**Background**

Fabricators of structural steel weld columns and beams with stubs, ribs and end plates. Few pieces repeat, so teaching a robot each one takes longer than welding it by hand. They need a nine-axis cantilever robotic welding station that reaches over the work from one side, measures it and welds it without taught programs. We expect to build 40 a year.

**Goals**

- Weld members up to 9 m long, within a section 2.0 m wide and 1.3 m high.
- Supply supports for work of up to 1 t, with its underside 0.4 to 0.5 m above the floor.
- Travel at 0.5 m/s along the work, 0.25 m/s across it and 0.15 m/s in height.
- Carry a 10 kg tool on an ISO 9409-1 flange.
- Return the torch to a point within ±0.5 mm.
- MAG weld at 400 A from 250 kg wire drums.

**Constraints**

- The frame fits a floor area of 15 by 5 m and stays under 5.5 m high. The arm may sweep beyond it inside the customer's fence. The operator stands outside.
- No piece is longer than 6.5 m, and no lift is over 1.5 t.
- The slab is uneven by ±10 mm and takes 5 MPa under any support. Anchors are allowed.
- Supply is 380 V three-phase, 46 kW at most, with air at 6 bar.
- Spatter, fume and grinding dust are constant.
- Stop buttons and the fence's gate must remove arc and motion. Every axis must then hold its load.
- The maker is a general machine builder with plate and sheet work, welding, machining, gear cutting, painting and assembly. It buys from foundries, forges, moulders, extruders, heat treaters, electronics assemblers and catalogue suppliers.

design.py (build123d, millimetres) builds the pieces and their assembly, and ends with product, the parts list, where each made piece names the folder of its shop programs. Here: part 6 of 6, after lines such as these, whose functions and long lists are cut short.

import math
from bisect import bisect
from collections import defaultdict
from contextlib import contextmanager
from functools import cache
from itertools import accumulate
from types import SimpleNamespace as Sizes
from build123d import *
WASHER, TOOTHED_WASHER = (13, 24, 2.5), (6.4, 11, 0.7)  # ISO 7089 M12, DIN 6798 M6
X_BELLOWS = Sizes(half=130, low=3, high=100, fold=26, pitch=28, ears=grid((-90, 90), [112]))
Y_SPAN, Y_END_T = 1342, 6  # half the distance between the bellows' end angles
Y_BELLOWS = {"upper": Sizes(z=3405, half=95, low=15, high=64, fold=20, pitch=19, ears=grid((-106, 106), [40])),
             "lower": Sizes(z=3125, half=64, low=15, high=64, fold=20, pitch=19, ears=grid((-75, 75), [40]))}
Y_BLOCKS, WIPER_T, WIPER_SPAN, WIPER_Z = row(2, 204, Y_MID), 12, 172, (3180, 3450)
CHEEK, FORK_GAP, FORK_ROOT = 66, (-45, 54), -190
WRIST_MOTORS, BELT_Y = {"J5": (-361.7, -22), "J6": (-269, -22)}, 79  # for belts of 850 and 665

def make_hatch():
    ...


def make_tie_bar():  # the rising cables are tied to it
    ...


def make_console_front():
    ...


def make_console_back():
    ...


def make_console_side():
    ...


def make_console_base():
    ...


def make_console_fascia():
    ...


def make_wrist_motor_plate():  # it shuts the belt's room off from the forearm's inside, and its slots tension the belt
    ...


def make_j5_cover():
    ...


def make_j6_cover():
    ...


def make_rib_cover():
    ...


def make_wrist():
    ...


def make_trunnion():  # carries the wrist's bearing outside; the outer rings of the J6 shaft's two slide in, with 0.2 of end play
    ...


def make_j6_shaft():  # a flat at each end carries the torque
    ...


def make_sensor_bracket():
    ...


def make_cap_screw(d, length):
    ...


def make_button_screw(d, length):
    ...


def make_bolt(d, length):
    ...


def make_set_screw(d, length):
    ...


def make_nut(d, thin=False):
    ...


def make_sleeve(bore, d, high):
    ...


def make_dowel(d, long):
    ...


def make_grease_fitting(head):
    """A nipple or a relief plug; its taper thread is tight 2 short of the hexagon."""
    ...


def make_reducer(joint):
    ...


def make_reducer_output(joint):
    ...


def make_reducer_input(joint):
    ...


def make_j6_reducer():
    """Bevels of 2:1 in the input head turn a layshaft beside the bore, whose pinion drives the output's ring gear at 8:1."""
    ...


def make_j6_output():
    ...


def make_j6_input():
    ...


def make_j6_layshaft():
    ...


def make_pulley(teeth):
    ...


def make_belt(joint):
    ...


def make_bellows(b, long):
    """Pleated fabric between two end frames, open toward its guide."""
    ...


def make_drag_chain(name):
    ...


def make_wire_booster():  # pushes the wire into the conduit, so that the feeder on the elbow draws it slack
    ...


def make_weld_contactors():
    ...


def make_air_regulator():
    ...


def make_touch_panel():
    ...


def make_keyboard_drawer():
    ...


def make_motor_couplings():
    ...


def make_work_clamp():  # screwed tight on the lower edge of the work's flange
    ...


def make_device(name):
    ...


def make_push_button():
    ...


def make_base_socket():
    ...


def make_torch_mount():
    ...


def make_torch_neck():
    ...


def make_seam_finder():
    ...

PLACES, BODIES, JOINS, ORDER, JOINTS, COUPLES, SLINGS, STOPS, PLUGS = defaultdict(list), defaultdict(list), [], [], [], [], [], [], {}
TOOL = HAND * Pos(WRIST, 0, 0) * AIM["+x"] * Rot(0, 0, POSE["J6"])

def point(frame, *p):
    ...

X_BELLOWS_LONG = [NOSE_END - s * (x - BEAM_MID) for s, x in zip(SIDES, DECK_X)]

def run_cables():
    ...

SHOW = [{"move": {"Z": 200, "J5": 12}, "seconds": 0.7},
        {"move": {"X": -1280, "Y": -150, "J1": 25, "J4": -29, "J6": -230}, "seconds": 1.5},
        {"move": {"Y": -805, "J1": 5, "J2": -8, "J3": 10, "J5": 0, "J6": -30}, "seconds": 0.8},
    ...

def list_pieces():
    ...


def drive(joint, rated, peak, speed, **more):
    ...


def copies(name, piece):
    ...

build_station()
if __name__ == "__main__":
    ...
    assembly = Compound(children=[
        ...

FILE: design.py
        *copies("Wrist", make_wrist()),  # Wrist
        *copies("J5 reducer", make_reducer("J5")),  # J5 reducer
        *copies("J5 output", make_reducer_output("J5")),  # J5 output
        *copies("J5 input", make_reducer_input("J5")),  # J5 input
        *copies("J6 reducer", make_j6_reducer()),  # J6 reducer
        *copies("J6 output", make_j6_output()),  # J6 output
        *copies("J6 layshaft", make_j6_layshaft()),  # J6 layshaft
        *copies("J6 input", make_j6_input()),  # J6 input
        *copies("Trunnion", make_trunnion()),  # Trunnion
        *copies("Bearing 6806 outer", make_sleeve(33.8, 42, 7)),  # Bearing 6806 outer
        *copies("Bearing 6806 inner", make_sleeve(30, 33.74, 7)),  # Bearing 6806 inner
        *copies("Bearing 6800 outer", make_sleeve(13, 19, 5)),  # Bearing 6800 outer
        *copies("Bearing 6800 inner", make_sleeve(10, 12.9, 5)),  # Bearing 6800 inner
        *copies("J6 shaft", make_j6_shaft()),  # J6 shaft
        *copies("Wrist motor plate", make_wrist_motor_plate()),  # Wrist motor plate
        *copies("Pulley 20", make_pulley(20)),  # Pulley 20
        *copies("Pulley 30", make_pulley(30)),  # Pulley 30
        *copies("J5 belt", make_belt("J5")),  # J5 belt
        *copies("J5 cover", make_j5_cover()),  # J5 cover
        *copies("J6 belt", make_belt("J6")),  # J6 belt
        *copies("J6 cover", make_j6_cover()),  # J6 cover
        *copies("Sensor bracket", make_sensor_bracket()),  # Sensor bracket
        *copies("Seam finder", make_seam_finder()),  # Seam finder
        *copies("Torch mount", make_torch_mount()),  # Torch mount
        *copies("Torch neck", make_torch_neck()),  # Torch neck
        *copies("Near track bellows", make_bellows(X_BELLOWS, X_BELLOWS_LONG[0])),  # Near track bellows
        *copies("Boom bellows upper", make_bellows(Y_BELLOWS["upper"], Y_SPAN - WIPER_SPAN)),  # Boom bellows upper
        *copies("Boom bellows lower", make_bellows(Y_BELLOWS["lower"], Y_SPAN - WIPER_SPAN)),  # Boom bellows lower
        *copies("Far track bellows", make_bellows(X_BELLOWS, X_BELLOWS_LONG[1])),  # Far track bellows
        *copies("X chain", make_drag_chain("X")),  # X chain
        *copies("Y chain", make_drag_chain("Y")),  # Y chain
        *copies("Z chain", make_drag_chain("Z")),  # Z chain
        *copies("Work clamp", make_work_clamp()),  # Work clamp
        *copies("Console base", make_console_base()),  # Console base
        *copies("Console front", make_console_front()),  # Console front
        *copies("Console back", make_console_back()),  # Console back
        *copies("Console side", make_console_side()),  # Console side
        *copies("Console fascia", make_console_fascia()),  # Console fascia
        *copies("Keyboard drawer", make_keyboard_drawer()),  # Keyboard drawer
        *copies("Touch panel", make_touch_panel()),  # Touch panel
        *copies("Push button", make_push_button()),  # Push button
        *copies("Hatch", make_hatch()),  # Hatch
        *copies("Tie bar", make_tie_bar()),  # Tie bar
        *copies("Breaker", make_device("Breaker")),  # Breaker
        *copies("Weld contactors", make_weld_contactors()),  # Weld contactors
        *copies("Air regulator", make_air_regulator()),  # Air regulator
        *copies("Wire booster", make_wire_booster()),  # Wire booster
        *copies("Signal socket", make_base_socket()),  # Signal socket
        *copies("Motor couplings", make_motor_couplings()),  # Motor couplings
        *copies("Rib cover", make_rib_cover()),  # Rib cover
        *copies("Spacer", make_sleeve(10.1, 12.5, BELT_Y - CHEEK - 6)),  # Spacer
        *copies("Grease nipple", make_grease_fitting(13)),  # Grease nipple
        *copies("Relief plug", make_grease_fitting(9)),  # Relief plug
        *copies("Washer M12", make_sleeve(*WASHER)),  # Washer M12
        *copies("Toothed washer", make_sleeve(*TOOTHED_WASHER)),  # Toothed washer
        *copies("Bolt M12x40", make_bolt(12, 40)),  # Bolt M12x40
        *copies("Nut M12", make_nut(12)),  # Nut M12
        *copies("Bolt M12x25", make_bolt(12, 25)),  # Bolt M12x25
        *copies("Screw M12x35", make_cap_screw(12, 35)),  # Screw M12x35
        *copies("Screw M8x30", make_cap_screw(8, 30)),  # Screw M8x30
        *copies("Screw M6x12", make_cap_screw(6, 12)),  # Screw M6x12
        *copies("Screw M6x16", make_cap_screw(6, 16)),  # Screw M6x16
        *copies("Button screw M6x16", make_button_screw(6, 16)),  # Button screw M6x16
        *copies("Screw M12x40", make_cap_screw(12, 40)),  # Screw M12x40
        *copies("Bolt M10x20", make_bolt(10, 20)),  # Bolt M10x20
        *copies("Bolt M20x40", make_bolt(20, 40)),  # Bolt M20x40
        *copies("Nut M20", make_nut(20)),  # Nut M20
        *copies("Bolt M16x35", make_bolt(16, 35)),  # Bolt M16x35
        *copies("Screw M8x25", make_cap_screw(8, 25)),  # Screw M8x25
        *copies("Screw M8x45", make_cap_screw(8, 45)),  # Screw M8x45
        *copies("Screw M8x35", make_cap_screw(8, 35)),  # Screw M8x35
        *copies("Screw M10x40", make_cap_screw(10, 40)),  # Screw M10x40
        *copies("Screw M6x35", make_cap_screw(6, 35)),  # Screw M6x35
        *copies("Screw M10x35", make_cap_screw(10, 35)),  # Screw M10x35
        *copies("Screw M10x120", make_cap_screw(10, 120)),  # Screw M10x120
        *copies("Screw M4x12", make_cap_screw(4, 12)),  # Screw M4x12
        *copies("Button screw M5x10", make_button_screw(5, 10)),  # Button screw M5x10
        *copies("Screw M8x16", make_cap_screw(8, 16)),  # Screw M8x16
        *copies("Screw M4x8", make_cap_screw(4, 8)),  # Screw M4x8
        *copies("Screw M3x6", make_cap_screw(3, 6)),  # Screw M3x6
        *copies("Screw M4x20", make_cap_screw(4, 20)),  # Screw M4x20
        *copies("Nut M6", make_nut(6)),  # Nut M6
        *copies("Screw M5x12", make_cap_screw(5, 12)),  # Screw M5x12
        *copies("Screw M16x45", make_cap_screw(16, 45)),  # Screw M16x45
        *copies("Screw M6x30", make_cap_screw(6, 30)),  # Screw M6x30
        *copies("Screw M6x25", make_cap_screw(6, 25)),  # Screw M6x25
        *copies("Screw M5x16", make_cap_screw(5, 16)),  # Screw M5x16
        *copies("Screw M6x45", make_cap_screw(6, 45)),  # Screw M6x45
        *copies("Screw M4x16", make_cap_screw(4, 16)),  # Screw M4x16
        *copies("Screw M4x35", make_cap_screw(4, 35)),  # Screw M4x35
        *copies("Screw M6x10", make_cap_screw(6, 10)),  # Screw M6x10
        *copies("Dowel 10x24", make_dowel(10, 24)),  # Dowel 10x24
        *copies("Screw M12x30", make_cap_screw(12, 30)),  # Screw M12x30
        *copies("Dowel 8x30", make_dowel(8, 30)),  # Dowel 8x30
        *copies("Button screw M4x10", make_button_screw(4, 10)),  # Button screw M4x10
        *copies("Dowel 16x40", make_dowel(16, 40)),  # Dowel 16x40
        *copies("Bolt M20x70", make_bolt(20, 70)),  # Bolt M20x70
        *copies("Dowel 6x16", make_dowel(6, 16)),  # Dowel 6x16
        *copies("Dowel 4x10", make_dowel(4, 10)),  # Dowel 4x10
        *copies("Screw M4x10", make_cap_screw(4, 10)),  # Screw M4x10
        *copies("Dowel 4x16", make_dowel(4, 16)),  # Dowel 4x16
        *copies("Set screw M4x4", make_set_screw(4, 4)),  # Set screw M4x4
        *copies("Dowel 6x20", make_dowel(6, 20)),  # Dowel 6x20
    ])
    product = {
        "name": "Nine-axis cantilever welding station",
        "yearly": 40,
        "pieces": list_pieces(),
        "bodies": dict(BODIES),
        # Every screw and nut is set with medium thread locker, and the flanges of the J1 to J4 gear rooms and the plates and covers of the J5 and J6 belt rooms with liquid gasket; neither is listed
        "joins": JOINS,
        # Racks, splices, column and boom are aligned and bolted first; their dowel holes are then drilled and reamed through both pieces
        "tolerances": {"together": [["Beam end", "Beam end"], ["Column bed", "Column foot"], ["Column head", "Boom seat"]]},
        "joints": JOINTS,
        "stops": STOPS,  # X meets a pair of buffers at each end, of which one is named
        # The X pinion runs along all six rack sections, of which one is named; the J6 input also turns with J5, which the controller takes out
        "couples": COUPLES,
        "slings": SLINGS,
        # Rated output = motor torque (17.5, 9.5, 4.8 or 1.27 N m) x ratio x efficiency, or the reducer's rating where that is less
        "drives": [drive("X", 7000, 16000, 500), drive("Y", 7500, 13000, 250), drive("Z", 7500, 13000, 150),
                   drive("J1", 390, 1100, 285), drive("J2", 784, 1960, 247), drive("J3", 412, 1029, 285),
                   drive("J4", 72, 103.5, 392), drive("J5", 29, 51.84, 272), drive("J6", 22, 32.64, 1353, **{"with": "J5"})],
        "tools": [{"on": "J6 output-1", "at": point(TOOL, 0, 0, 0), "payload_kg": 10}],
        # Supply rails, all from the works' supply through the feed box and the X chain
        #   380 V three-phase with earth, fused 32 A: W1 (6 mm2) through the contactor to the nine drives, and through the 6 A breaker to the 24 V supply
        #   380 V three-phase with earth, fused 50 A: W3 (10 mm2) through the two weld contactors to the power source
        #   24 V 20 A from the power supply: computer, console (W2), safety relay, IO board, the drives' brake outputs, fans, sensors, valves and pumps
        #   39 V 500 A from the power source: W16 to the feeder and the torch, back from the clamp on the work by W4
        #   3.6 V 0.1 mA while the station is off: the arm's encoders from the cell board in the plug hood, those of X, Y and Z from the cell on each axis drive, by W7 to W9
        #   Air, 6 bar: through the regulator to the torch cleaner
        # Earth: the feed box bonds the track; W1's core goes to the earth bar, and from there to each drive, the 24 V supply, shell, door and column, and by each motor's cable to its link
        # Motors; each has power, 24 V brake and encoder from the same drive; X, Y and Z are zeroed on their limit sensors
        #   X: axis drive 1, W7 (4 mm2, 36 A peak); Y: axis drive 2, W8; Z: axis drive 3, W9 (2.5 mm2, 21 A peak)
        #   J1 to J6: arm drives 1 to 6, W17 to the two sockets, then one lead each through the hollow J1; J4 to J6 plug in at the couplings behind the elbow
        #     Base socket: J2 (2.5 mm2, 21 A peak) on the 40 A poles, the other five (14 A peak at most) on 15 poles of 16 A; signal socket: 24 poles for encoders, 12 for brakes
        #   Wire feeder and gas valve: the power source, W16; wire booster: the power source, W21; the power source itself: trigger from the IO board, W11, set values from the computer, W19
        # Safety relay: two channels each from the cabinet's stop button (W5), and from the console's and the fence's gate (W18, with the reset button)
        #   It drops the contactor and the drives' safe torque off, so that all brakes close; the weld contactors (W20), so that arc and wire stop; and the IO board's feed for trigger and cleaner
        # X limits: IO board, W15; Y and Z limits and the carriage's pump: IO board, W10 to the sensor box; deck pump: W12; torch cleaner's valves and sensor: W13; collision mount: W16
        # Console and network: computer, W2; line camera: computer, W14; seam finder: computer, W22; filter fans: power supply, W6
        "cables": run_cables(),  # with hoses and oil lines; they are tied at the chains' end brackets and every 300 along the frame, and the ties are left out
        # The belts slip over their pulleys while the motors are slid in ("wound"), and the chains are laid in and closed link by link ("threaded")
        "order": ORDER,
        "show": SHOW,
        # An M16 floor anchor goes through each hollow foot, and M12 ones through the trestles' pads and the console's base; they are set on site and left out
        "stands": False,
        "mounted": [f"{name}-{k + 1}" for name in ("Foot", "Trestle pad", "Console base") for k in range(len(PLACES[name]))],
        "spec": {"grams": 7460000, "volts": 380, "watts": 46000},
    }
